We supply and install storage equipment for workshops, spare-parts stores and assembly plants. Our customers have little floor space but tall rooms, and their pickers lose time on ladders and in aisles. They need a vertical carousel: a closed cabinet in which level shelves travel round an endless loop, until the wanted one stands at a single opening with a counter.

The goods lie in plastic boxes that customers already own, 400 × 600 mm and 200 × 600 mm in plan and up to 276 mm high. Shelves are seldom filled evenly, and heavy items often end up at the front or the back edge. The machine stands indoors on a concrete floor, which may be drilled. It arrives in pieces and is built up on site. The opening must close and lock when nobody is there. After a power failure, one person must still be able to reach any shelf.

We expect to sell 300 machines a year.

| Need | Target or limit |
|---|---|
| Load | 350 kg on each shelf, 8,000 kg in all |
| Capacity | at least 150 boxes of 400 × 600 × 276 mm |
| Load off centre, front to back | 125 mm at full shelf load, shelf within 2° of level |
| Uneven filling | runs with 1,000 kg more on one side of the loop |
| Access | any shelf at the opening within 40 s |
| Working height | 900 to 1,100 mm |
| Counter | carries 150 kg |
| Width × depth × height | 3,850 × 2,200 × 5,800 mm at most, counter included |
| Empty mass | 5,000 kg at most |
| Supply | 400 V, three-phase; drive rated 2.2 kW |
| Turning by hand | 80 N at most on the handle |
| Guarding of the opening | safety distance to ISO 13855 |

---

**What the loop has to carry**

The brief gives three load cases. I design each with some margin.

- Full loop: 12 loaded shelves hang on each side.
- Tilt: 350 kg, 150 mm off centre, is 350 × 9.81 × 0.15 = 515 N m.
- Imbalance: 1,200 kg more on one side.

**1. Seven boxes wide, 24 carriers**

Seven boxes need 2,800 mm, so a carrier is 2,850 mm clear. Masts, drive and walls add 625 mm. Eight boxes with the same play would make the cabinet 3,250 + 625 = 3,875 mm wide, which is over the limit. 8,000 kg at 350 kg a shelf needs 23 carriers. With nine chain links to a carrier, 23 would give an odd number of links and so a cranked one. I take 24.

**2. Arms spread the carriers in the turns**

The simple layout hangs each carrier straight on the chain. Level carriers 326 high and 628 deep then pass each other in a turn only if their pivots are √(326² + 628²) = 708 mm apart. The machine would stand over 7 m high.

So each carrier end hangs on two arms, 365 mm long, from chain bolts one pitch apart. On the straight runs the pitch is only 9 × 38.1 = 343 mm. In a turn the bolts draw together and the arms push the carrier outward. I estimate that neighbours then pass at 14 mm, which is still to be tested.

**3. Two levers keep a shelf level**

A freely hanging carrier won't do. The middle of a full box lies only 66 mm below the pivot, so a load 150 mm off centre would tip it by more than 45°. A stabiliser at each end carries a roller in a fixed track, 120 mm sideways and 120 mm below the pivot. On the runs each roller takes 515 / 0.12 / 2 = 2.1 kN. The left lever points down and forward and the right one down and back. They stand at right angles, so in the turns one always has leverage.

**4. Chain and chain bolts**

A strand carries 12 × 430 kg × 9.81 / 2 = 25 kN. Chain 24B-1 breaks at 160 kN, a factor of 6.3; 20B-1, at 95 kN, would leave 3.8. Every ninth pin is a longer bolt that carries two arms and a guide wheel. With neighbours tilted opposite ways I estimate 120 N m at its 14.6 mm root: 32 × 120,000 / (π × 14.6³) = 393 MPa. Hence case-hardened 16MnCr5 and a ground fillet of R4.

**5. Masts that carry, a cabinet that encloses and braces**

Each head sprocket bears two strands, 50.6 kN, on two 6310 bearings. That is 25 kN each, against a static rating of 38. The axle's overhang of 36 mm gives 148 MPa at 50 mm diameter, so it is 42CrMo4. The pull acts 78 mm inside the uprights' middle. If the two uprights (80 × 40 × 4) took it all, they would see about 210 MPa in bending and compression, so they are S355.

The head slides up 40 mm to tension the chain. That takes up 80 mm of its 8,230 mm, or 1 % of wear. The curved rails rise with it and still lap the straight tracks by 30 mm.

**6. One gearmotor, one shaft**

| At the drive shaft | N m |
|---|---|
| Needed on the runs: 1,200 × 9.81 × 0.1097 | 1,290 |
| Needed with two full shelves of it in the turns: (1,200 + 2 × 350 × 0.87) × 9.81 × 0.1097 | 1,950 |
| Drive: 650 × 42/15, less 4 % in the chain | 1,750, briefly 2,620 |
| Brake: 32 × 46.7 × 42/15 | 4,180 |

In mid-turn the arms lift a carrier 1.87 times as fast as the chain runs; the drive's peak torque covers that. On the runs, lifting 1,200 kg at 125 mm/s takes 1.5 kW, so 2.2 kW suffices. A tube of 60 × 8 mm joins both drive sprockets. If the whole imbalance hangs on the far chain, it sees 65 MPa in torsion, and 139 MPa if it had to pass the brake's full torque. A much thicker tube isn't possible: carriers pass it at about 15 mm in the lower turn. Stub shafts on two 6312 bearings each take the chains' pull, so the tube only twists.

The gearmotor stands low in the right bay. The carriers sit 72.5 mm left of the middle, which leaves 192 mm beside the right mast for drive and controls and 47 mm beside the left.

**7. The opening**

A carrier floor stops level with the counter, at 1,000 mm, and the next one is also in reach. The opening is 520 mm high. A counterbalanced door closes it and locks in the hood. A light curtain, photocells 20 mm before the carriers, and a soft trip edge at the sill stop the loop.

A curtain at the full safety distance would stand some 530 mm before the carriers, and the picker would have to lean across it. I keep it close, and let the trip edge give 50 mm, while the loop runs on for 35 at most. That misses ISO 13855, so the door must stay locked while the loop runs.

**8. Cables**

The carriers have no wiring. The supply enters through the roof and runs to the main switch, then to a control box behind a lid in the right wall. Motor and encoder cables run apart. Cables for the left side cross in a duct under the sill.

**Making it, at 300 a year**

- *Carriers* (7,200): sheet of 1 to 2 mm with ends of 5 mm, welded. The 14,400 ends justify a compound die and a forming die.
- *Arms* (28,800): laser-cut S355, cranked in a die, then bored.
- *Hubs* (14,400): forged C45, finished by turning and milling.
- *Chain bolts* (14,400): cold-headed, hardened, ground. The chain's maker presses them in.
- *Posts and straight tracks*: roll-formed, as they are long and of one section.
- *Panels, hood, door, counter*: laser-cut and folded, powder coated.
- *Masts*: sawn tube and laser-cut plate, welded. The tracks are bolted on through slots, so that welding distortion can be set out and worn tracks changed.
- *Bought*: gearmotor, hand wheel, chains, bearings, track rollers, safety devices, controls.

**Assembly and service**

1. Anchor the base ties with four M16 and bolt on the masts. Plumb them, then align tracks and wheel rails.
2. Fit heads, stub shafts, sprockets, cross shaft, gearmotor and its chain.
3. Raise side frames and roof. They brace the masts before any load hangs there.
4. Put on the load chains, then wheels, stabilisers, arms and hubs.
5. Slide the carriers in at the front, opposite ones in turn.
6. Fit control box, front unit and cables. Close the panels and test every stop.

The service panel lifts off for the hand wheel and the drive. With the front panels off, a carrier comes out after six bolts and two dowel plates.

**Check against the brief**

| Target | Verdict |
|---|---|
| Load | missed: the shelves add up to 24 × 350 = 8,400 kg, but the chain bolts have only 700 / 550 = 1.3 in hand, too little where a break drops loaded shelves |
| Capacity | met: 24 × 7 = 168 boxes against 150, with the five intermediate shelves taken out |
| Off centre, level | to be tested; I estimate a 4 mm drop at the edge, 0.7° |
| Uneven filling | met: 1,200 kg against 1,000, at 1,950 N m of the brief 2,620; there the controller blocks further imbalance |
| Access | to be tested: 12 × 343 / 125 = 33 s, plus about 1 s of ramps, which leaves 6 s for the lock and the door's two strokes; the larger chain's pitch will shift this |
| Working height | met: 1,000 mm, between 900 and 1,100 |
| Counter | to be tested; one bearer alone would see 137 MPa at 1,500 N, but the thin jambs are unproven |
| Size | met: 3,485 × 1,996 × 5,186 mm over screw heads and cable gland, within 3,850 × 2,200 × 5,800; the larger chain has 5,800 − 5,186 = 614 mm of height to grow into |
| Empty mass | estimated at 4,000 kg; to be weighed |
| Supply | met: 400 V, 2.2 kW |
| By hand | missed by my estimate: 75 N on the hand wheel's grip, 200 mm out, but 93 N with a fifth lost, against 80; it needs more reduction |
| ISO 13855 | missed: about 150 mm, where 1,600 mm/s × 0.33 s asks for 530 |

Weak spots, all still open:

- The curtain's distance rests on the trip edge doing its work, and needs its own risk assessment. The loop must therefore run only with the door shut, under a lock that frees it once the carriers stand, and that a key opens by hand in a power failure; each call then costs the picker two strokes of the door. This lock, and the thicker chain bolt and the hand wheel's load brake, added reduction and tapped shaft end below, are not yet in the model that follows, and it can't be released without them. For the lock I still have to find a type that fits the 36 mm between hood and door, proves the door shut, and frees it only on a safe signal that the loop stands.
- The chain bolt's fillet sees an estimated 550 MPa against about 700 that it endures. A break could let loaded shelves drop, so the pin must be thicker, in a larger chain; pitch, sprockets and height then have to be worked out anew.
- The load chains run open and are oiled by hand; how often is still to be worked out.
- Cranking takes both hands, as one must hold the brake open, and the farthest shelf is 6 × 2.8 × 46.7 = 785 turns away. If the grip slips with the brake open, the heavier side whirls it round, and a crank's arm would strike. So it is a smooth, closed wheel, with a grip that folds in when let go. The right front post begins 195 mm from its axis, so the wheel is dished, and its rim passes 27 mm before the post. It hangs upright on a bracket behind the service panel. The rim still whirls until the brake's lever is let go, so the second input needs a load brake that turns only with the hand, and more reduction, at the price of more turns. Neither is in the model yet. So far the wheel is only pushed onto its square and could work off as it whirls. The shaft's end must be tapped M10, so that the bracket's thumb screw holds the wheel there too.
- At full take-up the top carrier passes about 6 mm under the roof frame, which has to be checked against the frames' tolerances before release.

design.py (build123d, millimetres) builds the pieces and their assembly, and ends with product, the parts list, where each made piece names the folder of its shop programs. Its other words: bodies: what moves as one, the first standing still; joins: how the copies of a body hold; joints: a tree, each at 0 in the pose drawn; stops: copies that meet at the end of a range; loops: pins that close a linkage; couples: gears, screws, belts and cables; followers: pushed along until they touch; cables: drawn only; order: each copy with the way it comes from, and how far; show: about six seconds of the product at work; stands: false if it is held, hung or bolted down; mounted: what a wall, door or bench holds; carries: the load of its use; yearly: how many are made in a year; spec: the ratings, loads, sizes and flows of such a product; drives: what moves each axis; tools: tool points with their payload. Part 1 of 6:

FILE: design.py
"""Vertical carousel: 24 carriers of 350 kg on two roller chains, in a panelled cabinet with one access opening."""

import math
from itertools import pairwise

from build123d import *


# Cabinet
WIDTH, DEPTH, HEIGHT = 3475, 1671, 5160
FRONT = -DEPTH / 2
COUNTER_Z = 1000
POST, POST_WALL, POST_RETURN = 45, 2, 28
POST_SLOT, POST_SLOT_P, POST_SLOT_IN = (4, 14), 25, 17
TIE_W, TIE_T = 150, 12
ANCHOR_X, ANCHOR_Y, ANCHOR_HOLE = 1260, 20, 18  # for floor anchors M16
FOOT_HOLE = 12
TIE_Y = DEPTH / 2 - TIE_W / 2
FOOT_T = 6
FOOT_Z = TIE_T + FOOT_T
LONG_BEND, SLIM_BEND, COVER_BEND = 5, 4, 3  # inside radii of the long folds, of those on slim edges, and of the covers'
ROOF_T = 3
ROOF_Z = HEIGHT - ROOF_T

# Load chain: ISO 606 24B-1
LINK, ROLLER_D, PIN_D, PIN_L, PIN_PRESS = 38.1, 25.4, 14.6, 48.8, 0.04
INNER_W, INNER_OVER, OUTER_OVER, PLATE_H = 25.4, 37.9, 48.6, 33.4
TEETH, TOOTH_W, TIP_D, HUB_ROOT = 18, 24, 238, 3
CARRIERS, CARRIER_LINKS = 24, 9
PITCH = CARRIER_LINKS * LINK
CHAIN_R = LINK / 2 / math.sin(math.pi / TEETH)
WRAP = TEETH / 2 * LINK
RUN = CARRIERS * PITCH / 2 - WRAP
PHASE = 180  # the lowest chain bolt of the front run stands this far above the drive shaft

# Carrier, about its pivot
MIDDLE = -72.5  # the right bay is the wider one
CARRIER_HALF, CARRIER_D, CARRIER_TOP, CARRIER_FLOOR = 1455, 628, 88, -204
DECK_H, LIP = 34, 8
LIP_HOLE, LIP_HOLE_P, LIP_SLOT, LIP_SLOT_R, LIP_SLOT_P, LIP_HOLE_Z = 5, 528, (25, 7), 1, 1220, 26
END_T, END_FLANGE, END_BEND, NOTCH_PLAY = 5, 30, 5, 1
BEAM_T, BEAM_W = 2, 200
FLOOR_T, BACK_T, BACK_RETURN = 1.5, 1, 20
CARRIER_BOTTOM = CARRIER_FLOOR - DECK_H
INSIDE_HALF = CARRIER_HALF - END_T
SHELF_Z, SHELF_T, SHELF_EDGE, SHELF_REAR, SHELF_D, SHELF_HALF = 180, 1.5, 14, 24, 620, 1423
SHELF_SCREW_X, SHELF_SCREW_DOWN, SHELF_RETURN = 1000, 17, 12
LEDGE_T, LEDGE_W, LEDGE_H, LEDGE_L, LEDGE_NOTCH, LEDGE_HOLES = 2, 48, 70, 580, (120, 14), (498, 25)
SUPPORT_T, SUPPORT_W = 1.5, 11
DRIVE_Z = COUNTER_Z - CARRIER_FLOOR - PITCH / 2 - PHASE
HEAD_Z = DRIVE_Z + RUN

# Arms, hubs and stabilisers. Sizes that end in _E are measured outward from the carriers' middle.
PLAY = 0.2
ARM_L, ARM_T, ARM_W, ARM_HUB_EYE, ARM_FLARE = 365, 6, 44, 76, 260
JOGGLE, JOGGLE_FROM, JOGGLE_TO, JOGGLE_BEND = ARM_T + PLAY, 200, 245, 15  # each arm is cranked past its neighbours
BOLT_D, BOLT_BUSH, RACE_D, PIN_ROOT = 20, 23, 22, 4
HUB_D, HUB_BUSH, HUB_SQUARE, SQUARE_PLAY, HUB_TIP, HUB_SHOULDER = 45, 50, 32, 0.1, 44, 56
HUB_FLANGE, HUB_FLANGE_T, HUB_CIRCLE, HUB_LEAD, DOWEL_D, DOWEL_L = 130, 10, 100, 2, 10, 22
DOWEL_HOLE = DOWEL_D + 0.1  # the dowels slide through the carrier's end and into the hub
DOWEL_PLATE_T, DOWEL_PLATE_RIM, DOWEL_PLATE_WINDOW = 5, 13.5, 50
RUNNING, SLIDING, TIGHT, SHRUNK = 0.04, 0.02, 0.02, 0.06
ARM_E = 1471
OUTER_ARM_E = ARM_E + ARM_T + PLAY
LEVER_E = OUTER_ARM_E + ARM_T + PLAY
LEVER_T, LEVER_REACH, LEVER_EYE, LEVER_BACK, LEVER_TIP = 20, 120, 64, 36, 40
LEVER_L = LEVER_REACH * math.sqrt(2)
PINCH_R, PINCH_SLIT, PINCH_GROOVE_D, PINCH_GROOVE_W = 25, 2, 39, 9  # the stabiliser's pinch screw lies in a groove of the hub
WHEEL_D, WHEEL_L, WHEEL_BOSS = 54, 12, (34, 3)  # the boss keeps it off the arm
NEEDLE_D, NEEDLE_W = 28, 10  # HK2210
TRACK_E, TRACK_W, TRACK_T, TRACK_DEEP, RAIL_W, RAIL_T = 1512, 48, 6, 34, 20, 25
CAM_D, ROLLER_W, ROLLER_STUD, ROLLER_E = 47, 24, 20, TRACK_E - 2  # the track roller
RAIL_BOLTS, RAIL_BOLT_HOLE = (1, 5, 10.5, 13.5, 19, 23), 13  # in 24ths of a rail; the holes let its ends find the tracks
HEAD_DROP, HEAD_RISE = 10, 40
LAP_LEAST, LAP_T, LAP_PLAY, LAP_TAPER = 30, 10.5, 0.5, (1, 10)  # the curved rails end in tongues that lap the straight tracks
LAP_L = HEAD_DROP + HEAD_RISE + LAP_LEAST
REBATE_PLAY, REBATE_R = 0.3, 6  # behind its tongue each rail straddles the track's leg
CHAIN_E = 1520
PIVOT_Y = CHAIN_R + math.sqrt(ARM_L**2 - PITCH**2 / 4)
RAIL_LEAD = PITCH / 2 + 10  # the curved rails begin this far before the sprocket's level
CIRCLIPS = {20: (19, 1.2, 1.3, 2.6, 4), 50: (47, 2, 2.15, 5.1, 6.9), 60: (57, 2, 2.15, 5.8, 7.4)}  # DIN 471: groove, ring, slot, back, lugs
PIN_CLIP, PIN_CLIP_D, PIN_CLIP_T = 12, 23, 1.3  # DIN 6799

# Mast
MAST_E, MAST_W, MAST_D, MAST_WALL, MAST_GAP = 1578, 80, 40, 4, 178
MAST_OUT = MAST_E + MAST_D
MAST_HALF = MAST_GAP / 2 + MAST_W
BASE_W, BASE_H, BASE_L = 100, 50, 1520
BASE_Z = FOOT_Z + BASE_H
MAST_FOOT_L, MAST_FOOT_W, MAST_FOOT_BOLTS = 228, 70, (1410, 1450)
MAST_FOOT_Y = 725
SOLE_L = 400  # takes the uprights' 50 kN straight to the floor
CAP_T, CAP_BOLTS = 8, 45
MAST_TOP = ROOF_Z - CAP_T
LEG_W, LEG_WALL, LEG_LEAN, LEG_TOP, LEG_CAP = 30, 3, 13, 1545, 36
STRAP_L, STRAP_H, STRAP_T, STRAP_Z = 400, 60, 6, 1640
GUIDE_E, GUIDE_W, GUIDE_PLAY = 1486, 20, 0.5  # a guide wheel presses on its rail with up to 3.8 kN
GUIDE_P, SPINE_RAIL_P = (CHAIN_R + k * (WHEEL_D / 2 + GUIDE_PLAY) for k in (1, -1))
WHEEL_RAIL_W, WHEEL_RAIL_T, WHEEL_RAIL_BOLT = 60, 8, 45
SPINE_E, SPINE_T, SPINE_LAP, SPINE_CLEAR = GUIDE_E + GUIDE_W, 4, 22, 160
BATTEN_H, BATTEN_Z = 125, (2870, 3855)
RAMP_TIP, RAMP_TONGUE = (66, 95), 40
SADDLE_T, SADDLE_WINDOW = 10, (120, 160, 178)  # the window leads to two of the rails' bolts
SADDLE_E = MAST_E - SADDLE_T
PLATE_E, PLATE_T = TRACK_E + RAIL_T, 6
HEAD_LONG, HEAD_SHORT, HEAD_KNEE, HEAD_TOP = (605, 430), (415, 235), 30, 321  # each side's reach, at the knee and at the top
CHAIN_ROOM, STAY_ROOM = 136, (210, -135)
HEAD_SADDLE, FOOT_CHEEK = (-125, 310), (-400, 60)
CHEEK_E = PLATE_E + PLATE_T
HEAD_CHEEK_T, HEAD_CHEEK_W, FOOT_CHEEK_W = 12, 73, 65
GIB_GAP, GIB_Z, GIB_L = 2, (-95, 280), 30  # four set screws centre the head on the uprights and keep it square
BRACKET_T, BRACKET_HALF, BRACKET_FROM, BRACKET_TO = 5, 155, -120, 485
WINDOW_HALF, WINDOW_TOP_HALF, WINDOW_KNEE, WINDOW_TOP = 75, 55, 155, 247
CLAMP_W, CLAMP_H, CLAMP_T, CLAMP_UP = 186, 80, 15, 38
CLAMP_BOLTS = (120, 40)
BLOCK_W, BLOCK_H, BLOCK_T, BLOCK_UP, BLOCK_TAP = MAST_GAP - 2, 120, 60, 16, 23
BLOCK_E = MAST_OUT - 2 - BLOCK_T  # it ends short of bracket and clamp plate, so that the bolts squeeze the uprights
CLAMP_E = MAST_OUT + BRACKET_T
JACK_H, JACK_Z, JACK_L = 60, -135, 140
STAY_T, STAY_BEND, STAY_TOE, LINK_BOLT_P, LINK_BOLT_E = 8, 10, (70, 16), 225, 1638
EAR_W, EAR_H, EAR_BOLT, EAR_SLOT = 44, 64, 44, (17, 11)  # the stays' slots let tracks and wheel rails move 3 each way
RAIL_D, DEEP_RAIL, SLIM_RAIL, SOCKET_ROOM = 40, 60, 30, 22
LOW_RAILS, HIGH_RAILS = (1111, 1960), (2227, 3205, 4220, ROOF_Z - SLIM_RAIL)  # undersides of the deep and the slim end rails
TRAY_LEVELS = (3260, 4280)  # on the right the two upper rails lie under folded trays
TRAY_T, TRAY_IN, TRAY_LIP, TRAY_NOTCH, TRAY_WINDOW = 3, 1458, 25, (-400, 610), (30, 40)
LINK_LEVELS = {-1: (LOW_RAILS[0], *HIGH_RAILS[:3]), 1: (LOW_RAILS[0], HIGH_RAILS[0], *TRAY_LEVELS)}  # here each mast braces its side frame
STAY_LEVELS, STAY_LAP = (1310, 1770, 2219, 2715, 3197, 3710, 4212), 30  # they hold tracks and wheel rails every 520 or less
RAIL_END_BOLTS = (DRIVE_Z + 110, HEAD_Z - 195)

# Shafts and sprockets
SHAFT_D, SHAFT_WALL, SHAFT_FLANGE, SHAFT_FLANGE_T, SHAFT_CIRCLE, SHAFT_HOLE = 60, 8, 142, 15, 100, 12.5
SPIGOT_D, SPIGOT_L, SPIGOT_PLAY = 130, 3, 0.12  # each flange is centred on its sprocket's hub
SPROCKET_E, SPROCKET_L, SPROCKET_HUB, SPROCKET_TAP, SPROCKET_CORE = 1482, 76, SPIGOT_D - SPIGOT_PLAY, 24, 29
SHAFT_FLANGE_E = SPROCKET_E + SPIGOT_L - SHAFT_FLANGE_T
STUB_E, STUB_LEFT_L, STUB_RIGHT_L, CENTRE_HOLE = SPROCKET_E + 0.5, 176, 260, 4
KEY_W, KEY_H, KEY_L, KEY_SHAFT, KEY_HUB = 18, 11, 70, 7, 4.4  # DIN 6885 A
KEY_E = SPROCKET_E + 38.5
STUB_BEARING_OD, STUB_BEARING_W, BALL_D, BALL_ROW = 130, 31, 22, (82, 117)  # 6312
COLLAR_D, COLLAR_T, COLLAR_ROOT = 75, 3, 1
HOUSING_E, HOUSING_D, HOUSING_L = SPROCKET_E + SPROCKET_L + COLLAR_T, 150, 91
SPACER_D, SPACER_BORE, SPACER_L = 72, 60.3, HOUSING_L - 2 * STUB_BEARING_W + PLAY  # it leaves the outer rings their play
HOUSING_FLANGE, HOUSING_FLANGE_T, HOUSING_CIRCLE = 200, 15, 175
PAD_T, PAD_FACE_E = 20, MAST_OUT + 1
AXLE_D, AXLE_E, AXLE_L, AXLE_COLLAR = 50, 1485, 130, 62
BEARING_OD, BEARING_W = 110, 27  # 6310
BEARING_E = CHAIN_E - BEARING_W
IDLER_E, IDLER_L, IDLER_HUB, IDLER_SHOULDER = 1481, 70, 145, 96
BORE_GROOVE, HOUSING_GROOVE, BORE_RING, BORE_SLOT = 114, 134, 4, 4.15  # DIN 472 110 and 130

# Drive chain ISO 606 16B-2 and gearmotor
DRIVE_LINK, DRIVE_ROLLER, DRIVE_LINKS, DRIVE_ROWS = 25.4, 15.88, 102, 31.88
PINION_TEETH, WHEEL_TEETH, GEAR_RATIO = 15, 42, 46.7
PINION_R, WHEEL_R = (DRIVE_LINK / 2 / math.sin(math.pi / n) for n in (PINION_TEETH, WHEEL_TEETH))
DRIVE_CHAIN_E, WHEEL_BACK, PINION_BACK, HUB_SCREW_IN = 1704, 44, 38, 7
WHEEL_HUB, HUB_FRONT, BUSH_D, BUSH_SMALL_D, BUSH_SCREW = 160, 32, 108, 97.4, (16, 32)  # taper bush 3030
MOTOR_PLATE_T, MOTOR_PLATE_W, TAKE_UP = 15, 200, (-20, 2)
LUG_W, LUG_H, LUG_SCREW_Z, LUG_SCREW_L = 48, 30, 12, 45
GEAR_E, GEAR_W, GEAR_L, GEAR_AXIS, GEAR_H, GEAR_FOOT, GEAR_BOLTS = 1570, 120, 170, 140, 290, 20, (130, 160)
GEAR_Z = BASE_Z + MOTOR_PLATE_T
OUTPUT_D, OUTPUT_Z = 40, GEAR_Z + GEAR_AXIS
MOTOR_D, MOTOR_L, MOTOR_FLANGE, BRAKE_D, BRAKE_L, ENCODER_D, ENCODER_L = 190, 290, 200, 148, 55, 58, 40
COWL_L, TAIL_D, RELEASE_L, RELEASE_TURN = 140, 12, 170, -25
CRANK_Z, CRANK_SHAFT_D, CRANK_SHAFT_L, CRANK_SQUARE = 235, 22, 130, 17
CRANK_R, CRANK_HUB, CRANK_HUB_L, CRANK_STOWED_X = 200, 34, 30, 900
HAND_RIM, HAND_DISH, HAND_GRIP = (188, 212), (82, 102), (9.5, 80)  # the hand wheel is dished, so that its rim turns 27 before the right front post
STOW_Y, STOW_Z, STOW_W = 71, 235, 50  # its bracket on the front tie

# Panels, in rows
ROW_Z, ROW, ROWS, SEAM = FOOT_Z + 1, 697, 7, 1
TOP_ROW = ROOF_Z - ROW_Z - ROWS * ROW
PANEL_T, PANEL_FLANGE, POST_SHOWS, SCREW_IN = 1, 24, 26, 32
LONG_FLANGE, LONG_LIP, LIP_BEND = 38, 30, 10  # so folded, a long steel panel bears 700 N at mid-span
ROW_SCREWS, TOP_SCREWS = (50, ROW - 50), (50, 150)
PILOT, CLEAR, COUNTERSINK = 3.8, 5.5, 9.3  # for tapping screws ST4.8
POST_FOOT_L, POST_FOOT_W = 110, 70
RAIL_IN, RAIL_L = 7, DEPTH - 2 * POST
RAIL_X = WIDTH / 2 - RAIL_IN - RAIL_D / 2
SHELF_PLATE_T, SHELF_PLATE_L = 4, 600
ROOF_W, ROOF_H, ROOF_ENDS, ROOF_RIBS, ROOF_SHEET_T = 30, 50, (-1606, 1386), (-557, 278), 1
CAP_X = {side: MIDDLE + side * (MAST_E + MAST_D / 2) for side in (-1, 1)}
INLET_X, INLET_Y, CLIP_R, CLIP_SCREW = 1640, -720, 8.3, 13.5
SPARE_INLET, SPARE_INLETS = 25, [(1460, 760), (1660, 720), (1640, -400)]
LATCH_X, LATCH_Z, LOCK_D, LOCK_FLATS, LOCK_PLAY = 1570, 668, 19, 16, 0.3
KEEPER_L, KEEPER_D, KEEPER_H, KEEPER_HOLES, DETENT_HOLE, DETENT_GAP = 70, 45, 30, 40, 5, 0.7

# Front unit. Sizes that end in _U run from the edge of the opening outward; y = 0 is the cabinet's front.
OPENING = {-1: -1545, 1: 1370}
OPENING_W, OPENING_X = OPENING[1] - OPENING[-1], (OPENING[1] + OPENING[-1]) / 2
UNIT_HALF, PROUD = 1703, 70
FIT = 3  # each jamb may stand this far off its place: gaps, slots and shims take it up
SHIM_T, SHIM_SIZE = 1, (50, 250)
COUNTER_HALF, HOOD_HALF, SILL_HALF = UNIT_HALF + FIT, OPENING_W / 2 - FIT, OPENING_W / 2 - FIT - 1
JAMB_T, JAMB_DEEP, JAMB_LOW, JAMB_TOP = 2, 65, 720, 2108
JAMB_BAR_W, JAMB_BAR_T, JAMB_BAR_Z = 20, 10, 740
JAMB_SCREW_X = WIDTH / 2 - POST - JAMB_BAR_W / 2
COVER_T, COVER_RETURN, COVER_SCREWS = 1.5, 26, (1100, 2000)
HOOD_LOW, HOOD_KNEE, HOOD_BACK, HOOD_LOCK_Z = 1605, 2260, 6, 1700
HOOD_SIDE_Z, HOOD_PIN_Z, HOOD_SLOT, HOOD_LIFT, COLUMN_SCREW_Z = 1660, 2050, 7, 10, 1575
TAB_L, TAB_W, TAB_LEG, TAB_T, UNDER_SCREW_U = 34, 20, 22, 3, -22
SIDE_SCREW_Y, INNER_SCREW_Y = -35, -55
APRON_LOW, APRON_TOP, APRON_SEAMS = ROW_Z + ROW + 2, 990, (-1545, -401)
SOCKET_X, SOCKET_Z, SOCKET_SCREWS = (1496, 1566), 815, 76
COUNTER_OUT, COUNTER_H, COUNTER_T, COUNTER_LIP = 320, 115, 1.5, 30
SILL, SILL_DROP, EDGE_W, EDGE_H = 12, 120, 53, 80  # a soft trip edge lies between the sill and the carriers
BEARER_W, BEARER_H, BEARER_Y = 40, 80, (-PROUD - 20, -265)
COUNTER_STUDS = (-1620, -540, 540, 1620)  # on each bearer
SILL_BEARER_Y, SILL_BEARER_Z = SILL + BEARER_W / 2, COUNTER_Z - EDGE_H - BEARER_H
REVEAL_T, REVEAL_U, REVEAL_D, REVEAL_FOOT = 4, 4, 78, 40
PHOTOCELL_Y, PHOTOCELL_Z = 70, (1045, 1400)  # a beam 20 before each of the two carriers in reach
CHEEK_T, CHEEK_SCREWS, CLINCH_HOLE = 3, (750, 860, 970), 8.7
DOOR_Z, DOOR_H, DOOR_THICK, DOOR_T, DOOR_RETURN, DOOR_Y = 1520, 608, 20, 1, 16, -22
DOOR_GUIDE, DOOR_GUIDE_DEEP, DOOR_GUIDE_BACK, DOOR_PLAY, DOOR_END_PLAY, DOOR_GUIDE_Z = 30, 16, 5, 0.5, FIT + 0.5, (1002, 2102)
DOOR_GUIDE_SCREWS = (1052, 1552, 2052)
DOOR_HALF = OPENING_W / 2 - DOOR_GUIDE_BACK - DOOR_END_PLAY
DOOR_ROLLER_D, DOOR_ROLLER_W, DOOR_ROLLER_IN = 40, 10, 35  # a roller behind each corner keeps the door square
CATCH_T, CATCH_W, CATCH_LAP, CATCH_OUT, CATCH_LIP = 2, 120, 30, 18, 9
CATCH_TOP, CATCH_PLAY, DOOR_KEEPER_Z = HOOD_LOCK_Z - 7, 1.5, (1640, 1668, 1690)  # with the door shut
GRIP_L, GRIP_H, GRIP_OUT, GRIP_Z, GRIP_SCREWS = 206, 10, 15, 46, 160
PULLEY_R, PULLEY_Z, ROPE_U = 28, 2195, -17
PULLEY_U = {-1: [ROPE_U + PULLEY_R], 1: [ROPE_U + PULLEY_R, 245]}
WEIGHT_W, WEIGHT_D, WEIGHT_L, WEIGHT_TOP, WEIGHT_TUBE, WEIGHT_ROOM = 50, 30, 660, 1520, (790, 2070), 3
PULLEY_PLATE_T, PULLEY_PLATE_Z, BUFFER_U, BUFFER_D, DOOR_SENSOR = 8, (2075, 2220), -40, 20, (-45, 2098)
CURTAIN_Z, CURTAIN_L, CURTAIN_W, CURTAIN_T, CURTAIN_Y = COUNTER_Z + 1, 540, 26, 14, -53  # its field begins on the counter
CURTAIN_SCREW_Y, CURTAIN_SCREWS, CURTAIN_SEAT = -47, (1025, 1517), 9
CABLE_HOLE, CABLE_HOLES = 36, {-1: [(100, 1080)], 1: [(130, 1080), (130, 1620)]}
CURTAIN_HOLE_Z, LIGHT_HOLE_Z, LEAD_HOLE, LEAD_NOTCH, LIGHT_Y, LIGHT_FEED = 1060, 1640, 10, 12, 17 - PROUD, 70
DUCT_W, DUCT_H, DUCT_L = 25, 30, OPENING_W - 120  # under the sill

# Controls: (distance from the opening, height)
PANEL_HOLE, KEY_NOTCH = 22.3, (3.2, 24.1)  # IEC 60947-5-1
STOPS = {-1: (95, 1488), 1: (73, 1267)}
BUTTONS, MAIN_SWITCH, MODE_SWITCH = [(66, 1171), (105, 1171), (144, 1171)], (205, 1171), (79, 1604)
COLUMN_EARTH, APRON_EARTH = (44, 1452), (1531, 905)
SCREEN, SCREEN_SIZE, SCREEN_CUT, SCREEN_SCREWS = (175, 1452), (282, 186), (240, 150), (262, 166)
STRIP, STRIP_SIZE, STRIP_T = (177, 1267), (272, 53), 3
KEYS_U, KEY_CAP = (118, 138, 158, 178, 225, 250, 290), 12
BOARD_U, BOARD_SIZE, BOARD_T, BOARD_GAP = 204, (212, 42), 1.6, 8
BOARD_HOLES = [(x, y) for x in (-100, 0, 100) for y in (-15, 15)]

# Control box on the right mast, its lid flush with the side wall; x to the back of the machine and y up
BOX_W, BOX_H, BOX_D, BOX_T, BOX_Z, BOX_BOLTS, LID_RIM = 560, 640, 183.5, 1.5, 1580, (480, 560), 24
BOX_BAR_L, BOX_BAR_W, BOX_BAR_T, RESISTOR_Z = 540, 40, 8, 2100
BOX_E = MAST_OUT + BOX_BAR_T
DIN_L, DIN_X, DIN_Y, DIN_SCREWS = 260, -110, (190, -10, -190), 240
INVERTER, FILTER, UNIT_SCREWS = (170, -70), (70, -70), 250
GLAND_DEEP, GLAND_ROWS = (30, 67, 104, 141), (-290, -240, -190, -140, -90, 80, 280)
GLANDS = {  # each cable's column, row and diameter
    "left low photocell": (3, 0, 4), "left high photocell": (3, 1, 4), "right low photocell": (3, 2, 4), "right high photocell": (3, 3, 4), "home sensor": (3, 4, 4),
    "motor": (0, 0, 12), "brake": (0, 1, 7), "panel sensor": (1, 0, 4), "bar": (2, 0, 4), "left stop": (1, 1, 7), "left curtain": (2, 1, 5),
    "sockets": (1, 2, 8), "right curtain": (2, 2, 5), "buttons": (1, 3, 7), "light": (2, 3, 4), "door sensor": (1, 4, 4),
    "carrier sensor": (2, 4, 4), "encoder": (0, 5, 7), "screen": (1, 5, 8), "earth": (2, 5, 5), "supply": (0, 6, 12), "resistor": (1, 6, 8),
    "trip edge": (3, 5, 5), "resistor switch": (3, 6, 5),
}
THIN_CABLE = 6  # up to here a gland is M12, beyond it M20
LID_LATCH_Y, CAM_SLOT, LID_GAP, LID_PLAY = 265, (110, 6), 3, 1
PULL, PULL_DEEP = (92, 36), 16
VENT, VENT_PITCH, VENTS, VENT_X, VENT_DEEP = (5, 80), 12, 18, 150, 65  # below and above the inverter
BOX_EARTH, LID_EARTH, MAST_EARTH = (-30, -260), (-80, 260), -200
SENSOR_Z, SENSOR_REACH = COUNTER_Z - CARRIER_FLOOR - LEVER_REACH + 3 * PITCH, 8
HOME_U, HOME_L, HOME_H, HOME_T, HOME_REACH = 30, 170, 30, 6, 9  # the home sensor reads a magnet on the first carrier

# Storage boxes: a base and rings that stack on it
BIN_W, BIN_D, BIN_BASE, BIN_RING, BIN_WALL = 200, 600, 90, 62, 2.5
BIN_FOOT, BIN_RIM, BIN_RIB, BIN_RELIEF, BIN_TUCK = 52, 7, 10, 14, 8
BIN_CATCH, BIN_GRIP, BIN_GRIP_DEEP = (36, 18, 16), {1: 120, 2: 160}, 28


def drive_centres():
    """The distance of the drive chain's axes at which its links just close."""
    centres = DRIVE_LINKS * DRIVE_LINK / 2
    for _ in range(20):
        lean = math.asin((WHEEL_R - PINION_R) / centres)
        wrapped = WHEEL_TEETH * (0.5 + lean / math.pi) + PINION_TEETH * (0.5 - lean / math.pi)
        centres = (DRIVE_LINKS - wrapped) * DRIVE_LINK / 2 / math.cos(lean)
    return centres


DRIVE_CENTRES = drive_centres()
GEAR_Y = -math.sqrt(DRIVE_CENTRES**2 - (DRIVE_Z - OUTPUT_Z) ** 2)

UP = (Align.CENTER, Align.CENTER, Align.MIN)
DOWN = (Align.CENTER, Align.CENTER, Align.MAX)


def bent(points, t, r):
    """The section of a sheet, t thick, that lies left of the line through the points; r is the inside radius, or one for each fold."""
    radii = r if isinstance(r, list) else [r] * len(points)
    near = [Vector(p) for p in points]
    ways = [(b - a).normalized() for a, b in pairwise(near)]
    lefts = [Vector(-w.Y, w.X) for w in ways]
    far = [near[0] + lefts[0] * t, *(p + (m + n) * (t / (1 + m.dot(n))) for p, (m, n) in zip(near[1:], pairwise(lefts))), near[-1] + lefts[-1] * t]
    with BuildSketch() as section:
        Polygon(*near, *far[::-1], align=None)
        for p, q, (a, b), radius in zip(near[1:], far[1:], pairwise(ways), radii):
            outer, inner = (p, q) if a.cross(b).Z > 0 else (q, p)
            fillet(section.vertices().sort_by_distance(outer)[0], radius + t)
            fillet(section.vertices().sort_by_distance(inner)[0], radius)
    return section.sketch


def channel(width, leg, t, r):
    """A U with its back on the x axis, centred, and its legs toward +y."""
    return bent([(-width / 2, leg), (-width / 2, 0), (width / 2, 0), (width / 2, leg)], t, r)


def box_section(w, h, wall):
    """EN 10219 hollow section."""
    with BuildSketch() as section:
        RectangleRounded(w, h, 2 * wall)
        RectangleRounded(w - 2 * wall, h - 2 * wall, wall, mode=Mode.SUBTRACT)
    return section.sketch


def half_section(points):
    """A turned piece's half section, from its (radius, height) corners."""
    with BuildSketch() as section:
        Polygon(*points, align=None)
    return Plane.XZ * section.sketch


def groove(d, z):
    """The corners of a DIN 471 groove that begins at z, going up."""
    root, _, slot, _, _ = CIRCLIPS[round(d)]
    return [(d / 2, z), (root / 2, z), (root / 2, z + slot), (d / 2, z + slot)]


def tooth_gap(link, roller, teeth, tip_d):
    """ISO 606: seat, end of the seat, a point of the flank and its end, for the gap on +x."""
    seat, flank, pitch_r = 0.505 * roller, 0.12 * roller * (teeth + 2), link / 2 / math.sin(math.pi / teeth)
    out = Vector(-1, 0).rotate(Axis.Z, 45 / teeth - 68)
    end, centre = Vector(pitch_r, 0) + out * seat, Vector(pitch_r, 0) + out * (seat + flank)
    r = tip_d / 2 + 0.5
    turn = math.atan2(centre.Y, centre.X) - math.acos((centre.length**2 + r**2 - flank**2) / (2 * centre.length * r))
    tip = Vector(r * math.cos(turn), r * math.sin(turn))
    return Vector(pitch_r - seat, 0), end, centre + ((end + tip) / 2 - centre).normalized() * flank, tip


def tooth_gaps(link, roller, teeth, tip_d):
    root, end, flank, tip = tooth_gap(link, roller, teeth, tip_d)
    over = lambda p: (p.X, -p.Y)
    with BuildSketch() as gap:
        with BuildLine():
            ThreePointArc(end, root, over(end))
            ThreePointArc(over(end), over(flank), over(tip))
            Polyline(over(tip), (tip_d / 2 + 2, -tip.Y), (tip_d / 2 + 2, tip.Y), tip)
            ThreePointArc(tip, flank, end)
        make_face()
    with BuildSketch() as gaps:
        with PolarLocations(0, teeth):
            add(gap.sketch)
    return gaps.sketch


def chain_point(s):
    """(y, z) of the chain, s along it from the drive shaft's level on the front run, going up."""
    s %= CARRIERS * PITCH
    if s >= RUN + WRAP:
        return Vector(0, DRIVE_Z + HEAD_Z) - chain_point(s - RUN - WRAP)
    if s <= RUN:
        return Vector(-CHAIN_R, DRIVE_Z + s)
    return Vector(0, HEAD_Z) + Vector(-CHAIN_R, 0).rotate(Axis.Z, -180 * (s - RUN) / WRAP)


def pivot_point(s):
    """(y, z) of the carrier whose arms leave the chain at s and one pitch further on."""
    a, b = chain_point(s), chain_point(s + PITCH)
    return (a + b) / 2 + (b - a).normalized().rotate(Axis.Z, 90) * math.sqrt(ARM_L**2 - (b - a).length ** 2 / 4)


def rail_point(k, offset):
    """The point k 24ths of the way over the head, offset outside the pivots' path, about the sprocket's axis."""
    s = RUN - PITCH + WRAP * k / 12
    outward = (pivot_point(s + 0.01) - pivot_point(s - 0.01)).normalized().rotate(Axis.Z, 90)
    return pivot_point(s) + outward * offset - Vector(0, HEAD_Z)


def heading(a, b):
    return math.degrees(math.atan2(b.Y - a.Y, b.X - a.X))


# ---------------------------------------------------------------- carriers, about their pivot


LEDGE_ROWS_Z = (CARRIER_TOP + CARRIER_FLOOR) / 2
LEDGE_SCREW_Z = LEDGE_ROWS_Z - LEDGE_HOLES[1]  # the heads pass under the hub as the carrier goes in


def make_carrier_end():
    """A tray whose side flanges run down into the deck. With 350 kg, 150 off centre, it sees 62 MPa round the hub on the runs and 113 in the curves."""
    corner = END_T + END_BEND
    with BuildPart() as end:  # its outer face lies on x = 0, the flanges point to +x
        extrude(Plane.XY.offset(CARRIER_BOTTOM) * Rot(Z=-90) * channel(CARRIER_D, END_FLANGE, END_T, END_BEND), CARRIER_TOP - corner - CARRIER_BOTTOM, dir=(0, 0, 1))
        extrude(Plane.XZ * bent([(END_FLANGE, CARRIER_TOP), (0, CARRIER_TOP), (0, CARRIER_BOTTOM)], END_T, END_BEND), CARRIER_D / 2 - corner, both=True)
        with BuildSketch(Plane.YZ):
            with PolarLocations(HUB_CIRCLE / 2, 3, 90):
                Circle(11 / 2)
            with PolarLocations(HUB_CIRCLE / 2, 2):
                Circle(DOWEL_HOLE / 2)
            with Locations((0, LEDGE_ROWS_Z)):
                with GridLocations(*LEDGE_HOLES, 2, 9):  # for a shelf's ledges
                    Circle(CLEAR / 2)
        extrude(amount=END_T, mode=Mode.SUBTRACT)
    return end.part


def deck_notches():
    """The deck's four corners, which the ends' flanges take."""
    x, y = CARRIER_HALF - END_FLANGE - NOTCH_PLAY, CARRIER_D / 2 - END_T - NOTCH_PLAY
    with BuildSketch() as notches:
        Polygon((x, y), (INSIDE_HALF - END_T, y), (INSIDE_HALF, y - END_T), (INSIDE_HALF, CARRIER_D / 2), (x, CARRIER_D / 2), align=None)
        mirror(about=Plane.YZ)
        mirror(about=Plane.XZ)
    return notches.sketch


LIP_HOLES, LIP_SLOTS = [(k - 2.5) * LIP_HOLE_P for k in range(6)], [k * LIP_SLOT_P for k in (-1, 0, 1)]


def make_carrier_beam():
    line = [(0, DECK_H + LIP), (0, 0), (BEAM_W, 0), (BEAM_W, DECK_H - FLOOR_T)]
    with BuildPart() as beam:  # a channel that the floor closes to a box; its outer leg is the lip
        extrude(Plane.YZ * bent(line, BEAM_T, LONG_BEND), INSIDE_HALF, both=True)
        extrude(Pos(Y=CARRIER_D / 2) * deck_notches(), DECK_H + LIP, both=True, mode=Mode.SUBTRACT)
        with BuildSketch(Plane.XZ):
            with Locations(*[(x, LIP_HOLE_Z) for x in LIP_HOLES]):
                Circle(LIP_HOLE / 2)
            with Locations(*[(x, LIP_HOLE_Z) for x in LIP_SLOTS]):
                RectangleRounded(*LIP_SLOT, LIP_SLOT_R)
        extrude(amount=-BEAM_T, mode=Mode.SUBTRACT)
    return beam.part


def make_carrier_floor():
    with BuildPart() as floor:
        Box(2 * INSIDE_HALF, CARRIER_D - 2 * BEAM_T, FLOOR_T, align=DOWN)
        extrude(deck_notches(), FLOOR_T, both=True, mode=Mode.SUBTRACT)
    return floor.part


def make_carrier_back():
    with BuildPart() as back:
        low = CARRIER_BOTTOM + BEAM_T + LONG_BEND
        extrude(Plane.YZ * bent([(BACK_T, low), (BACK_T, CARRIER_TOP), (-BACK_RETURN, CARRIER_TOP)], BACK_T, LONG_BEND), CARRIER_HALF - END_FLANGE - 3, both=True)
        with Locations((0, 0, low)):  # ears lap the ends' flanges
            Box(2 * (INSIDE_HALF - END_T), BACK_T, CARRIER_TOP - low - 2 * LONG_BEND, align=(Align.CENTER, Align.MIN, Align.MIN))
        with BuildSketch(Plane.XZ):
            with Locations((0, CARRIER_FLOOR + SHELF_Z - SHELF_SCREW_DOWN)):
                with GridLocations(2 * SHELF_SCREW_X, 0, 2, 1):
                    Circle(CLEAR / 2)
        extrude(amount=-BACK_T, mode=Mode.SUBTRACT)
    return back.part


# ---------------------------------------------------------------- arms, hubs and chain bolts; z points out of the machine


def arm_section(over):
    """The crank, seen from the side, drawn `over` past both eyes."""
    return Plane.XZ * bent([(-over, 0), (JOGGLE_FROM, 0), (JOGGLE_TO, -JOGGLE), (ARM_L + over, -JOGGLE)], ARM_T, JOGGLE_BEND)


def make_arm():
    half, eye = ARM_W / 2, ARM_HUB_EYE / 2
    turn = math.atan2(half, ARM_FLARE - ARM_L) - math.acos(eye / math.hypot(ARM_L - ARM_FLARE, half))
    x, y = ARM_L + eye * math.cos(turn), eye * math.sin(turn)
    with BuildPart() as arm:  # cranked toward the carrier, and flared to the hub's eye
        extrude(arm_section(ARM_HUB_EYE), ARM_HUB_EYE, both=True)
        with BuildSketch():
            with BuildLine():
                Polyline((x, y), (ARM_FLARE, half), (0, half))
                ThreePointArc((0, half), (-half, 0), (0, -half))
                Polyline((0, -half), (ARM_FLARE, -half), (x, -y))
                ThreePointArc((x, -y), (ARM_L + eye, 0), (x, y))
            make_face()
            Circle(BOLT_BUSH / 2, mode=Mode.SUBTRACT)
            with Locations((ARM_L, 0)):
                Circle(HUB_BUSH / 2, mode=Mode.SUBTRACT)
        extrude(amount=2 * JOGGLE, both=True, mode=Mode.INTERSECT)
    return arm.part


def stabiliser_blank(seat):
    half, tip = LEVER_EYE / 2, LEVER_TIP / 2
    turn = math.atan2(half, -LEVER_L) - math.acos(tip / math.hypot(LEVER_L, half))
    x, y = LEVER_L + tip * math.cos(turn), tip * math.sin(turn)
    with BuildPart() as lever:
        with BuildSketch() as flat:
            with BuildLine():
                Polyline((x, y), (0, half), (-LEVER_BACK, half), (-LEVER_BACK, -half), (0, -half), (x, -y))
                ThreePointArc((x, -y), (LEVER_L + tip, 0), (x, y))
            make_face()
            fillet(flat.vertices().group_by(Axis.X)[0], 2)
            RectangleRounded(seat, seat, 1, rotation=45, mode=Mode.SUBTRACT)
        extrude(amount=LEVER_T)
    return lever.part


PINCH_SCREW = Pos(-PINCH_R, LEVER_EYE / 2, LEVER_T / 2) * Rot(X=-90)


def make_stabiliser():
    with BuildPart() as lever:  # slit on the square's diagonal, so that the pinch screw draws all four flats tight
        add(stabiliser_blank(HUB_SQUARE))
        with Locations((LEVER_L, 0)):
            Hole(ROLLER_STUD / 2)  # M20 x 1.5
        with Locations(PINCH_SCREW):
            Cylinder(11 / 2, LEVER_EYE / 2, align=DOWN, mode=Mode.SUBTRACT)
            Cylinder(10 / 2, LEVER_EYE, align=DOWN, mode=Mode.SUBTRACT)  # M10
        Box(LEVER_BACK, PINCH_SLIT, LEVER_T, align=(Align.MAX, Align.CENTER, Align.MIN), mode=Mode.SUBTRACT)
    return lever.part


HUB_NECK, HUB_SEAT = ARM_E - PLAY - CARRIER_HALF, LEVER_E - CARRIER_HALF
HUB_GROOVE = [HUB_SEAT + (LEVER_T + k * PINCH_GROOVE_W) / 2 for k in (-1, 1)]
HUB_L = HUB_SEAT + LEVER_T  # it passes 8 from the curved rails
HUB_BOLTS, HUB_DOWELS = PolarLocations(HUB_CIRCLE / 2, 3, 90), PolarLocations(HUB_CIRCLE / 2, 2)


def hub_outline():
    r, tip, root, flange, (low, high) = (HUB_D - RUNNING) / 2, HUB_TIP / 2, PINCH_GROOVE_D / 2, HUB_FLANGE / 2, HUB_GROOVE
    back = [(0, 0), (flange - HUB_LEAD, 0), (flange, HUB_LEAD), (flange, HUB_FLANGE_T)]
    stem = [(HUB_SHOULDER / 2, HUB_FLANGE_T), (HUB_SHOULDER / 2, HUB_NECK), (r, HUB_NECK), (r, HUB_SEAT - 0.5), (tip, HUB_SEAT)]
    return [*back, *stem, (tip, low), (root, low), (root, high), (tip, high), (tip, HUB_L - 1), (tip - 1, HUB_L), (0, HUB_L)]


def make_hub():
    with BuildPart() as hub:  # two dowels and a square take the carrier's tilt, up to 515 N m, to the stabiliser: 150 MPa on the flats
        revolve(half_section(hub_outline()), Axis.Z)
        with BuildSketch(Plane.XY.offset(HUB_SEAT)):
            Circle(HUB_D)
            Rectangle(HUB_SQUARE - SQUARE_PLAY, HUB_SQUARE - SQUARE_PLAY, mode=Mode.SUBTRACT)
        extrude(amount=HUB_L, mode=Mode.SUBTRACT)
        with Locations(*HUB_BOLTS):
            Hole(10 / 2)  # M10
        with Locations(*HUB_DOWELS):
            Hole(DOWEL_HOLE / 2)
    return hub.part


def make_dowel_plate():
    with BuildPart() as plate:  # both dowels are pressed into it at the bench; it lies inside the carrier's end, under the hub's three bolts
        with BuildSketch():
            Polygon(*sorted((at.position for at in (*HUB_BOLTS, *HUB_DOWELS)), key=lambda p: math.atan2(p.Y, p.X)), align=None)
            offset(amount=DOWEL_PLATE_RIM)
            Circle(DOWEL_PLATE_WINDOW / 2, mode=Mode.SUBTRACT)
        extrude(amount=DOWEL_PLATE_T)
        with Locations(*HUB_BOLTS):
            Hole(11 / 2)
        with Locations(*HUB_DOWELS):
            Hole((DOWEL_D - TIGHT) / 2)
    return plate.part


BOLT_E = ARM_E - 4.5
BOLT_GROOVE = ARM_E - PLAY - CIRCLIPS[BOLT_D][2] - BOLT_E
BOLT_SEAT = CHAIN_E - OUTER_OVER / 2 - BOLT_E
BOLT_SHOULDER = LEVER_E - BOLT_E  # the arms lie between it and the circlip
BOLT_FACE = BOLT_SEAT - math.sqrt(PIN_ROOT**2 - (PIN_ROOT - (RACE_D - SLIDING - PIN_D) / 2) ** 2)  # here the fillet runs out on the needles' race
PIN_GROOVE = BOLT_SEAT + OUTER_OVER + PLAY  # a clip in this groove secures the far plate
BOLT_L = PIN_GROOVE + 4.5


def make_chain_bolt():
    """Where full carriers swing round a sprocket, each 150 off centre and tilted opposite ways, it takes 6.2 kN and 120 N m:
    390 MPa at the pin's root and 550 in the fillet, whose ground case endures 700. With centred loads the fillet sees 350."""
    r, race, pin, top = (BOLT_D - RUNNING) / 2, (RACE_D - SLIDING) / 2, PIN_D / 2, PIN_GROOVE + PIN_CLIP_T + 0.05
    journal = [(0, 0), (r - 1, 0), (r, 1), *groove(2 * r, BOLT_GROOVE), (r, BOLT_SHOULDER), (race, BOLT_SHOULDER), (race, BOLT_FACE)]
    pin_groove = [(pin, PIN_GROOVE), (PIN_CLIP / 2, PIN_GROOVE), (PIN_CLIP / 2, top), (pin, top)]
    with BuildPart() as bolt:  # its thin end is a pin of the chain
        with BuildSketch(Plane.XZ):
            with BuildLine():
                Polyline((pin, BOLT_SEAT), *pin_groove, (pin, BOLT_L - 1), (pin - 1, BOLT_L), (0, BOLT_L), *journal)
                RadiusArc((race, BOLT_FACE), (pin, BOLT_SEAT), PIN_ROOT)
            make_face()
        revolve(axis=Axis.Z)
    return bolt.part


def make_pin_clip():
    with BuildPart() as clip:
        add(ring(PIN_CLIP, PIN_CLIP_D, PIN_CLIP_T))
        Box(PIN_CLIP_D, 10.4, PIN_CLIP_T, align=(Align.MIN, Align.CENTER, Align.MIN), mode=Mode.SUBTRACT)
    return clip.part


def guide_wheel_outline():
    bore, r, edge, boss, high = (NEEDLE_D - TIGHT) / 2, WHEEL_D / 2, 0.5, WHEEL_BOSS[0] / 2, WHEEL_BOSS[1]
    return [(bore + edge, 0), (boss, 0), (boss + high / 3, high), (r - edge, high), (r, high + edge), (r, WHEEL_L - edge), (r - edge, WHEEL_L), (bore, WHEEL_L), (bore, edge)]


def make_guide_wheel():
    with BuildPart() as wheel:
        revolve(half_section(guide_wheel_outline()), Axis.Z)
    return wheel.part


def make_needle_bearing():
    with BuildPart() as bearing:
        add(ring(RACE_D, NEEDLE_D, NEEDLE_W))
        chamfer(bearing.edges().filter_by(GeomType.CIRCLE), 0.8)
    return bearing.part


ROLLER_NECK = ROLLER_E - LEVER_E - LEVER_T


def make_track_roller():
    with BuildPart() as roller:
        Cylinder(ROLLER_STUD / 2, LEVER_T - 0.5, align=DOWN)
        with BuildSketch():
            RegularPolygon(30 / 2, 6, major_radius=False)
        extrude(amount=ROLLER_NECK)
        with Locations((0, 0, ROLLER_NECK)):
            Cylinder(CAM_D / 2, ROLLER_W, align=UP)
        chamfer(roller.edges().filter_by(GeomType.CIRCLE).sort_by(SortBy.RADIUS)[-2:], 0.5)
    return roller.part


def chain_links(pins, link, roller, pin_d, rows, inner_w, inner_over, outer_over, plate_h, pin_l, open_pins=()):
    """A closed roller chain through the pins; at open_pins, chain bolts are pressed into both outer plates."""
    def plates(levels):
        with BuildPart() as part:
            for low, high in levels:
                with BuildSketch(Plane.XY.offset(low)):
                    SlotCenterToCenter(link, plate_h)
                extrude(amount=high - low)
        return part.part

    def outer_link(ends):
        with BuildPart() as part:
            add(plates([(-outer_over / 2, rows[0] - inner_over / 2 - 0.15), (rows[-1] + inner_over / 2 + 0.15, outer_over / 2)]))
            for x, is_open in zip((-link / 2, link / 2), ends):
                if is_open:
                    with Locations((x, 0)):
                        Cylinder((pin_d - PIN_PRESS) / 2, pin_l, mode=Mode.SUBTRACT)
                else:
                    with BuildSketch():
                        with Locations((x, 0)):
                            RegularPolygon(pin_d / 2, 8)
                    extrude(amount=pin_l / 2, both=True)
        return part.part.solid()

    with BuildPart() as inner:
        add(plates([(row + a / 2, row + b / 2) for row in rows for a, b in ((-inner_over, -inner_w), (inner_w, inner_over))]))
        with Locations(*[(x, 0, row) for x in (-link / 2, link / 2) for row in rows]):
            Cylinder(roller / 2, inner_w)
        with BuildSketch():
            with GridLocations(link, 0, 2, 1):
                RegularPolygon(pin_d / 2 + 0.15, 8, major_radius=False)
        extrude(amount=pin_l / 2, both=True, mode=Mode.SUBTRACT)
    outer = {ends: outer_link(ends) for ends in ((False, False), (True, False), (False, True))}
    links = []
    for k, (a, b) in enumerate(pairwise([*pins, pins[0]])):
        solids = [outer[k in open_pins, (k + 1) % len(pins) in open_pins]] if k % 2 else inner.part.solids()
        links += [solid.moved(Location((a + b) / 2, heading(a, b))) for solid in solids]
    return Part(Compound(links).wrapped)


def make_load_chain():
    pins = [chain_point(PHASE + k * LINK) - Vector(0, DRIVE_Z) for k in range(CARRIERS * CARRIER_LINKS)]
    return chain_links(pins, LINK, ROLLER_D, PIN_D, [0], INNER_W, INNER_OVER, OUTER_OVER, PLATE_H, PIN_L, range(0, len(pins), CARRIER_LINKS))

# ---------------------------------------------------------------- sprockets and shafts; z points out of the machine


def sprocket_outline(start, length, hub, bore):
    low, high, knee, taper = CHAIN_E - TOOTH_W / 2 - start, CHAIN_E + TOOTH_W / 2 - start, TIP_D / 2 - 16, 4
    return [(bore / 2, 0), (hub / 2, 0), (hub / 2, low), (knee, low), (TIP_D / 2, low + taper), (TIP_D / 2, high - taper), (knee, high), (hub / 2, high), (hub / 2, length), (bore / 2, length)]


def sprocket_section(*sizes):
    outline = sprocket_outline(*sizes)
    with BuildSketch() as section:
        Polygon(*outline, align=None)
        fillet([section.vertices().sort_by_distance(outline[k])[0] for k in (2, 7)], HUB_ROOT)
    return Plane.XZ * section.sketch


def make_drive_sprocket():
    with BuildPart() as sprocket:
        revolve(sprocket_section(SPROCKET_E, SPROCKET_L, SPROCKET_HUB, SHAFT_D - SHRUNK), Axis.Z)
        chamfer(sprocket.edges().filter_by(GeomType.CIRCLE).filter_by(lambda e: HUB_ROOT + 1 < e.radius < SHAFT_D / 2), 1)
        extrude(tooth_gaps(LINK, ROLLER_D, TEETH, TIP_D), SPROCKET_L, dir=(0, 0, 1), mode=Mode.SUBTRACT)
        Box(SHAFT_D / 2 + KEY_HUB, KEY_W, SPROCKET_L, align=(Align.MIN, Align.CENTER, Align.MIN), mode=Mode.SUBTRACT)
        with PolarLocations(SHAFT_CIRCLE / 2, 6, 30):
            Cylinder(12 / 2, SPROCKET_TAP, align=UP, mode=Mode.SUBTRACT)  # M12
            Cylinder(10.2 / 2, SPROCKET_CORE, align=UP, mode=Mode.SUBTRACT)
    return sprocket.part


IDLER_SEAT = BEARING_E + 2 * BEARING_W - IDLER_E
IDLER_GROOVE = BEARING_E - BORE_SLOT - IDLER_E


def make_head_sprocket():
    with BuildPart() as sprocket:
        revolve(sprocket_section(IDLER_E, IDLER_L, IDLER_HUB, IDLER_SHOULDER), Axis.Z)
        Cylinder((BEARING_OD - TIGHT) / 2, IDLER_SEAT, align=UP, mode=Mode.SUBTRACT)
        Cone((BEARING_OD - TIGHT) / 2 + 1, (BEARING_OD - TIGHT) / 2, 1, align=UP, mode=Mode.SUBTRACT)
        with Locations((0, 0, IDLER_GROOVE)):
            Cylinder(BORE_GROOVE / 2, BORE_SLOT, align=UP, mode=Mode.SUBTRACT)
        extrude(tooth_gaps(LINK, ROLLER_D, TEETH, TIP_D), IDLER_L, dir=(0, 0, 1), mode=Mode.SUBTRACT)
    return sprocket.part


AXLE_GROOVE = BEARING_E - CIRCLIPS[AXLE_D][2] - AXLE_E


def axle_outline():
    r, tail, low, high = (AXLE_D + TIGHT) / 2, (AXLE_D + SHRUNK) / 2, BEARING_E + 2 * BEARING_W - AXLE_E, BLOCK_E - AXLE_E
    return [(0, 0), (r - 1, 0), (r, 1), *groove(2 * r, AXLE_GROOVE), (r, low), (AXLE_COLLAR / 2, low), (AXLE_COLLAR / 2, high), (tail, high), (tail, AXLE_L - 1), (tail - 1, AXLE_L), (0, AXLE_L)]


def make_head_axle():
    with BuildPart() as axle:
        revolve(half_section(axle_outline()), Axis.Z)
    return axle.part


LEFT_KEYS, RIGHT_KEYS = [KEY_E - STUB_E], [KEY_E - STUB_E, DRIVE_CHAIN_E - 6 - STUB_E]


STUB_GROOVE = HOUSING_E + 2 * STUB_BEARING_W + SPACER_L - STUB_E


def stub_outline(length):
    seat, tail, slot, high = (SHAFT_D + TIGHT) / 2, (SHAFT_D - RUNNING) / 2, groove(SHAFT_D, STUB_GROOVE), HOUSING_E - STUB_E
    collar = [(seat, high - COLLAR_T), (COLLAR_D / 2, high - COLLAR_T), (COLLAR_D / 2, high), (seat, high)]
    centre = [(CENTRE_HOLE * math.tan(math.radians(30)), length), (0, length - CENTRE_HOLE)]
    return [(0, 0), (seat - 1, 0), (seat, 1), *collar, (seat, STUB_GROOVE), *slot[1:3], (tail, slot[3][1]), (tail, length - 1), (tail - 1, length), *centre]


def stub_shaft(length, keys):
    outline = stub_outline(length)
    with BuildPart() as shaft:  # the sprocket stops on one side of its collar, and the bearings on the other
        with BuildSketch(Plane.XZ) as section:
            Polygon(*outline, align=None)
            fillet([section.vertices().sort_by_distance(outline[k])[0] for k in (3, 6)], COLLAR_ROOT)
        revolve(axis=Axis.Z)
        with BuildSketch(Plane.YZ.offset(SHAFT_D / 2)):
            with Locations(*[(0, z) for z in keys]):
                SlotOverall(KEY_L, KEY_W, rotation=90)
        extrude(amount=-KEY_SHAFT, mode=Mode.SUBTRACT)
    return shaft.part


def make_left_stub_shaft():
    return stub_shaft(STUB_LEFT_L, LEFT_KEYS)


def make_right_stub_shaft():
    return stub_shaft(STUB_RIGHT_L, RIGHT_KEYS)


def make_cross_shaft():
    with BuildPart() as tube:
        Cylinder(SHAFT_D / 2, 2 * (SHAFT_FLANGE_E + SHAFT_FLANGE_T / 2))
        Hole(SHAFT_D / 2 - SHAFT_WALL)
    return tube.part


def make_shaft_flange():
    with BuildPart() as flange:
        Cylinder(SHAFT_FLANGE / 2, SHAFT_FLANGE_T, align=UP)
        Hole((SHAFT_D + 0.3) / 2)
        with Locations((0, 0, SHAFT_FLANGE_T)):
            Cylinder(SPIGOT_D / 2, SPIGOT_L, align=DOWN, mode=Mode.SUBTRACT)
        with PolarLocations(SHAFT_CIRCLE / 2, 6, 30):
            Hole(SHAFT_HOLE / 2)
    return flange.part


def make_key():
    with BuildPart() as key:
        with BuildSketch(Plane.YZ.offset(SHAFT_D / 2 - KEY_SHAFT)):
            SlotOverall(KEY_L, KEY_W, rotation=90)
        extrude(amount=KEY_H)
    return key.part


def ring(bore, outside, width):
    with BuildPart() as part:
        Cylinder(outside / 2, width, align=UP)
        Hole(bore / 2)
    return part.part


def make_stub_bearing_inner_ring():
    with BuildPart() as race:
        add(ring(SHAFT_D, BALL_ROW[0], STUB_BEARING_W))
        chamfer(race.edges().filter_by(GeomType.CIRCLE).group_by(SortBy.RADIUS)[0], 2)
        add(Pos(Z=(STUB_BEARING_W - BALL_D) / 2) * ring(*BALL_ROW, BALL_D))
    return race.part


def make_stub_bearing_outer_ring():
    with BuildPart() as race:
        add(ring(BALL_ROW[0] + 0.1, STUB_BEARING_OD, STUB_BEARING_W))
        with Locations((0, 0, STUB_BEARING_W / 2)):
            Cylinder((BALL_ROW[1] + 0.1) / 2, BALL_D + 0.1, mode=Mode.SUBTRACT)
    return race.part


def make_bearing_spacer():
    return ring(SPACER_BORE, SPACER_D, SPACER_L)


def circlip(d):
    root, t, _, back, lug = CIRCLIPS[d]
    with BuildPart() as clip:
        with BuildSketch():
            with Locations((0, 0.2 * back)):
                Circle(root / 2 + 0.8 * back)
            with Locations((0, -0.3 * root)):
                Rectangle(3 * lug, 0.2 * root + lug - 1, align=(Align.CENTER, Align.MAX))
            Circle(root / 2, mode=Mode.SUBTRACT)
            Rectangle(0.9 * lug, d, align=(Align.CENTER, Align.MAX), mode=Mode.SUBTRACT)
        extrude(amount=t)
    return clip.part


def bore_circlip(groove_d):
    with BuildPart() as clip:
        add(ring(groove_d - 18, groove_d, BORE_RING))
        Box(13, groove_d, BORE_RING, align=(Align.CENTER, Align.MAX, Align.MIN), mode=Mode.SUBTRACT)
    return clip.part


HOUSING_SEAT = PAD_FACE_E - HOUSING_E
HOUSING_GROOVES = (STUB_BEARING_W, HOUSING_L - STUB_BEARING_W - BORE_SLOT)
HOUSING_BOLTS = PolarLocations(HOUSING_CIRCLE / 2, 4, 45)


def housing_outline():
    bore, r, flange, top = (STUB_BEARING_OD + SLIDING) / 2, HOUSING_D / 2, HOUSING_FLANGE / 2, HOUSING_SEAT + HOUSING_FLANGE_T
    outside = [(r - 1, 0), (r, 1), (r, HOUSING_SEAT), (flange, HOUSING_SEAT), (flange, top), (r, top), (r, HOUSING_L)]
    return [(bore + 1, 0), *outside, (bore + 1, HOUSING_L), (bore, HOUSING_L - 1), (bore, 1)]


def make_bearing_housing():
    with BuildPart() as housing:  # its two bearings take the chains' overhung pull to the mast, so the cross shaft only twists
        revolve(half_section(housing_outline()), Axis.Z)
        with Locations(*[(0, 0, z) for z in HOUSING_GROOVES]):
            Cylinder(HOUSING_GROOVE / 2, BORE_SLOT, align=UP, mode=Mode.SUBTRACT)
        with Locations(*HOUSING_BOLTS):
            Hole(13.5 / 2)
    return housing.part


def duplex_sprocket(teeth, hub, back):
    tip_d = DRIVE_LINK / math.sin(math.pi / teeth) + 11
    with BuildPart() as sprocket:  # z = 0 is the chain's middle
        with Locations((0, 0, -DRIVE_ROWS / 2), (0, 0, DRIVE_ROWS / 2)):
            Cylinder(tip_d / 2, 15.8)
        extrude(tooth_gaps(DRIVE_LINK, DRIVE_ROLLER, teeth, tip_d), DRIVE_ROWS, both=True, mode=Mode.SUBTRACT)
        with Locations((0, 0, -back)):
            Cylinder(hub / 2, back + HUB_FRONT, align=UP)
    return sprocket.part


BUSH_SCREWS = [Pos(0, k * (BUSH_D / 2 - 2), HUB_FRONT) for k in (-1, 1)]
